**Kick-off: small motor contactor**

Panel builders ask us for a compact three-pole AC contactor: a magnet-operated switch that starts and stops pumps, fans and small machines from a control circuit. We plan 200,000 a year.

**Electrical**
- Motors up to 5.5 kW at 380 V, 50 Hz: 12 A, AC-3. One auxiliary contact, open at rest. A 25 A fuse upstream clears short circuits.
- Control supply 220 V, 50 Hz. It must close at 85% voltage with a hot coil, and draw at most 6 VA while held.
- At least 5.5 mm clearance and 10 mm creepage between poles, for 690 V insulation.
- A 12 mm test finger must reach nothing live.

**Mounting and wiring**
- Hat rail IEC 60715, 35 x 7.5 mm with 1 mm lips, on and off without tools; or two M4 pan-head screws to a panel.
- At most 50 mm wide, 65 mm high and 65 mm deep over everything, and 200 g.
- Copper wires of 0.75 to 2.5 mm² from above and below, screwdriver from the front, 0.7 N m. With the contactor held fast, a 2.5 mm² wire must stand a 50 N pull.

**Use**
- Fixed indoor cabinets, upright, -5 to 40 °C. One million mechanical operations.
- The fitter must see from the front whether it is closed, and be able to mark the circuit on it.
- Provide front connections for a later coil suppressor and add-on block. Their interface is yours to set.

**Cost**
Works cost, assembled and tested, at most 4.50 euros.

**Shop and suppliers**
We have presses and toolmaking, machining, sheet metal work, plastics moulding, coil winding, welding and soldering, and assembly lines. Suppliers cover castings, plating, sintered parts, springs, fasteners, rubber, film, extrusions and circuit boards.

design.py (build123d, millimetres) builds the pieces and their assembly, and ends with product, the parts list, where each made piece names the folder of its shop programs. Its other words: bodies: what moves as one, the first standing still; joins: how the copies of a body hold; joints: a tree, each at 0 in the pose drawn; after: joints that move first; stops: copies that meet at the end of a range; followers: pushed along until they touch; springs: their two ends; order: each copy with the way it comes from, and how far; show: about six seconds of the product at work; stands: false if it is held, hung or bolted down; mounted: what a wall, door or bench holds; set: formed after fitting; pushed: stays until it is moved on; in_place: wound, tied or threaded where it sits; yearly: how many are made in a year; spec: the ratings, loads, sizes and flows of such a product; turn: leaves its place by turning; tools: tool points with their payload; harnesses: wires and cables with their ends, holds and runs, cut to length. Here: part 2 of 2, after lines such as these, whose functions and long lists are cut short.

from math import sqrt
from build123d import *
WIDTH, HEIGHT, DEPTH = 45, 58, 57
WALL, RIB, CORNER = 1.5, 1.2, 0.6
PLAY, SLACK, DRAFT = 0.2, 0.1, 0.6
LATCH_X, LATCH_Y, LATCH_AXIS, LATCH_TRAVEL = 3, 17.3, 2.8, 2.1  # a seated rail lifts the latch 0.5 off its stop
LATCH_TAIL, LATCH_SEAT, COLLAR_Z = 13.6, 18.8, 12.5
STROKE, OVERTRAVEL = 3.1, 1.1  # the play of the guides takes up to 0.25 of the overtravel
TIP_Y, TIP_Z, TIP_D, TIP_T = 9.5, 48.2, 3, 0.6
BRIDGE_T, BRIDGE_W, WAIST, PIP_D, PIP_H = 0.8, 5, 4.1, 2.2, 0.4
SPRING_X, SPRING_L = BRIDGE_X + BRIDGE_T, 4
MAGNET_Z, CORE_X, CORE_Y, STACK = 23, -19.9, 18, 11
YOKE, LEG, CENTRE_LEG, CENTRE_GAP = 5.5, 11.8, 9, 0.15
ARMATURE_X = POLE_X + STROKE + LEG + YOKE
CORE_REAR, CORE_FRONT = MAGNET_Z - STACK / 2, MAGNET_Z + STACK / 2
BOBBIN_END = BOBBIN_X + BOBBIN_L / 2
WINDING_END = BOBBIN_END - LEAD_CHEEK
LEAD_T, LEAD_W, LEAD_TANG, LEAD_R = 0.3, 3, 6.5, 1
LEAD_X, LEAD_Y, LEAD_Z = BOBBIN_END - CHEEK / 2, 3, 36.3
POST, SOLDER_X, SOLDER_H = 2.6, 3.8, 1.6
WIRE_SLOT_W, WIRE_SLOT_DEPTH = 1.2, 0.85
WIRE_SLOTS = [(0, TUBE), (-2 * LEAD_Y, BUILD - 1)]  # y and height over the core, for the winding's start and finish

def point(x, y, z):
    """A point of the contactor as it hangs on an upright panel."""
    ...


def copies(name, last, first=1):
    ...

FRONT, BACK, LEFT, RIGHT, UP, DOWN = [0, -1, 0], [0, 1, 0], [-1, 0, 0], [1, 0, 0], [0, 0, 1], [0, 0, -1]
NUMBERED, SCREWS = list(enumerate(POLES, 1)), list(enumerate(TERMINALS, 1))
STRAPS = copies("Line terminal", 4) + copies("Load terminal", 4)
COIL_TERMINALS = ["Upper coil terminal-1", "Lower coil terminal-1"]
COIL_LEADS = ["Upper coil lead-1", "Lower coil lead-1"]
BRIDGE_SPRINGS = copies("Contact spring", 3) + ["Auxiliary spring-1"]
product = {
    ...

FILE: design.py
    "followers": [
        *[{"joint": f"overtravel {n}", "between": [f"Moving contact tip-{n}", f"Fixed contact tip-{n}"], "toward": -1}
          for n, _ in NUMBERED],  # the lower pair of tips meets at the same time
        *[{"joint": f"clamp {n}.slide", "between": [f"Clamp plate-{n}", f"Terminal screw-{n}"], "pushed": True} for n, _ in SCREWS],
    ],
    "springs": [
        {"copy": "Return spring-1", "from": ["frame", point(BOBBIN_END, 0, MAGNET_Z)], "to": ["armature", point(ARMATURE_X - YOKE, 0, MAGNET_Z)]},
        *[{"copy": BRIDGE_SPRINGS[n - 1], "from": [f"bridge {n}", point(x + SPRING_X, 0, TIP_Z)],
           "to": ["carrier", point(x + SPRING_X + SPRING_L, 0, TIP_Z)]} for n, x in NUMBERED],
        {"copy": "Latch spring-1", "from": ["latch", point(0, LATCH_SEAT, LATCH_AXIS)], "to": ["frame", point(0, HEIGHT / 2 - RIB, LATCH_AXIS)]},
    ],
    "harnesses": [
        {"name": f"Winding end A{n}", "after": "Coil tape-1",
         "ends": {"coil": {"on": "Coil winding-1", "by": "lead", "out": FRONT,
                           "at": point(WINDING_END + WIRE_SLOT_DEPTH / 2, y, CORE_FRONT + rise + 0.5)},
                  "tag": {"on": COIL_LEADS[n - 1], "by": "solder", "out": DOWN,
                          "at": point(LEAD_X + SOLDER_X, y + LEAD_Y - LEAD_T / 2, LEAD_Z + (LEAD_W + SOLDER_H) / 2)}},
         "runs": [["coil", length, "tag"]],
         "wires": [[f"A{n}", "coil.1", "tag.1", "AWG32 PTFE red", 0.02]]}
        for n, (y, rise), length in zip((1, 2), WIRE_SLOTS, (14, 10))],  # the winding's own ends in sleeves
    "order": [
        {"put": ["Base-1"]},
        {"group": "latch", "steps": [{"put": ["Rail latch-1"]}, {"put": ["Latch spring-1"], "from": UP, "travel": 10}]},
        {"put": ["@latch"], "from": BACK, "travel": 20},
        {"group": "core", "steps": [
            {"put": ["Fixed core-1"]},
            {"put": copies("Rivet", 3), "from": FRONT, "travel": 15},
            {"put": copies("Shading ring", 2), "from": RIGHT, "travel": 5},
            {"put": ["Core cushion-1"], "from": LEFT, "travel": 5}]},
        {"group": "armature", "steps": [{"put": ["Armature-1"]}, {"put": copies("Rivet", 6, 4), "from": FRONT, "travel": 15}]},
        {"group": "magnet", "steps": [
            {"put": ["Bobbin-1"]},
            {"put": COIL_LEADS, "from": RIGHT, "travel": 6},
            {"put": ["Coil winding-1"], "in_place": "wound"},
            {"put": ["Coil tape-1"], "in_place": "wound"},
            {"put": ["@core"], "from": LEFT, "travel": 15},
            {"put": ["Return spring-1"], "from": RIGHT, "travel": 15},
            {"put": ["@armature"], "from": RIGHT, "travel": 20}]},
        {"put": ["@magnet"], "from": FRONT, "travel": 40},
        *[{"group": f"contact {n}", "steps": [{"put": [strap]}, {"put": [f"Fixed contact tip-{n}"], "from": RIGHT, "travel": 8}]}
          for n, strap in enumerate(STRAPS, 1)],
        {"group": "housing", "steps": [
            {"put": ["Contact housing-1"]},
            *[{"put": [f"@contact {n}"], "from": FRONT, "travel": 20} for n in range(1, 9)],
            {"put": COIL_TERMINALS, "from": FRONT, "travel": 28},
            *[{"put": [f"Terminal screw-{n}", f"Clamp plate-{n}"], "from": FRONT, "travel": 25} for n, _ in SCREWS]]},  # screwed in
        {"put": ["@housing"], "from": FRONT, "travel": 20},
        *[{"group": f"bridge {n}", "steps": [
            {"put": [f"Contact bridge-{n}"]},
            {"put": [f"Moving contact tip-{n}", f"Moving contact tip-{n + 4}"], "from": LEFT, "travel": 5}]} for n, _ in NUMBERED],
        {"group": "carrier", "steps": [
            {"put": ["Contact carrier-1"]},
            *[{"put": [f"@bridge {n}"], "turn": {"at": point(x + SPRING_X + PIP_H, 0, TIP_Z + WAIST / 2 + PLAY), "axis": UP, "angle": -45},
               "path": [[0, SLACK, 0], [0, 0, 20]]} for n, x in NUMBERED],
            {"put": BRIDGE_SPRINGS, "from": UP, "travel": 15}]},  # squeezed to pass the pips
        {"put": ["@carrier"], "from": FRONT, "travel": 42},
        {"put": ["Front cover-1"], "from": FRONT, "travel": 18},
        {"put": ["Marker tag-1"], "from": FRONT, "travel": 6},
        {"put": ["Rating label-1"], "from": LEFT, "travel": 5},
    ],
    "show": [
        {"move": {"latch": LATCH_TRAVEL}, "seconds": 0.5}, {"move": {"latch": 0}, "seconds": 0.3},
        {"move": {f"screw {n}": -540 for n, _ in SCREWS}, "seconds": 1.2},
        *2 * [{"move": {"close": STROKE}, "seconds": 1}, {"move": {"close": 0}, "seconds": 1}],
    ],
    "stands": False,
    "mounted": ["Base-1"],
    "spec": {
        "size": [WIDTH, DEPTH, HEIGHT], "grams": 180,
        "volts": 380, "amps": 12, "hz": 50, "ka": 1, "watts_lost": 3,  # main poles, behind a 25 A fuse outside; the coil takes 220 V
        "ip": 20, "celsius": [-5, 40],
        "work": [{"drive": "close", "by": "finger", "out": "overtravel 1", "travel": OVERTRAVEL}],  # in service the magnet drives it
        "loads": [{"on": "Terminal screw-2", "newtons": 40, "way": BACK},  # the screwdriver's push
                  {"on": "Line terminal-2", "newtons": 50, "way": UP},  # pull-out test of a 2.5 mm2 wire, IEC 60947-1, with the base held
                  {"on": "Load terminal-2", "newtons": 50, "way": DOWN}],
        "mates": [["Base-1", "DIN foot"]],
        "swap": {"pull": FRONT, "grip": "Contact housing-1", "release": "latch", "live": False, "tools": False},  # once unwired; pushing the unit down works the latch
    },
}
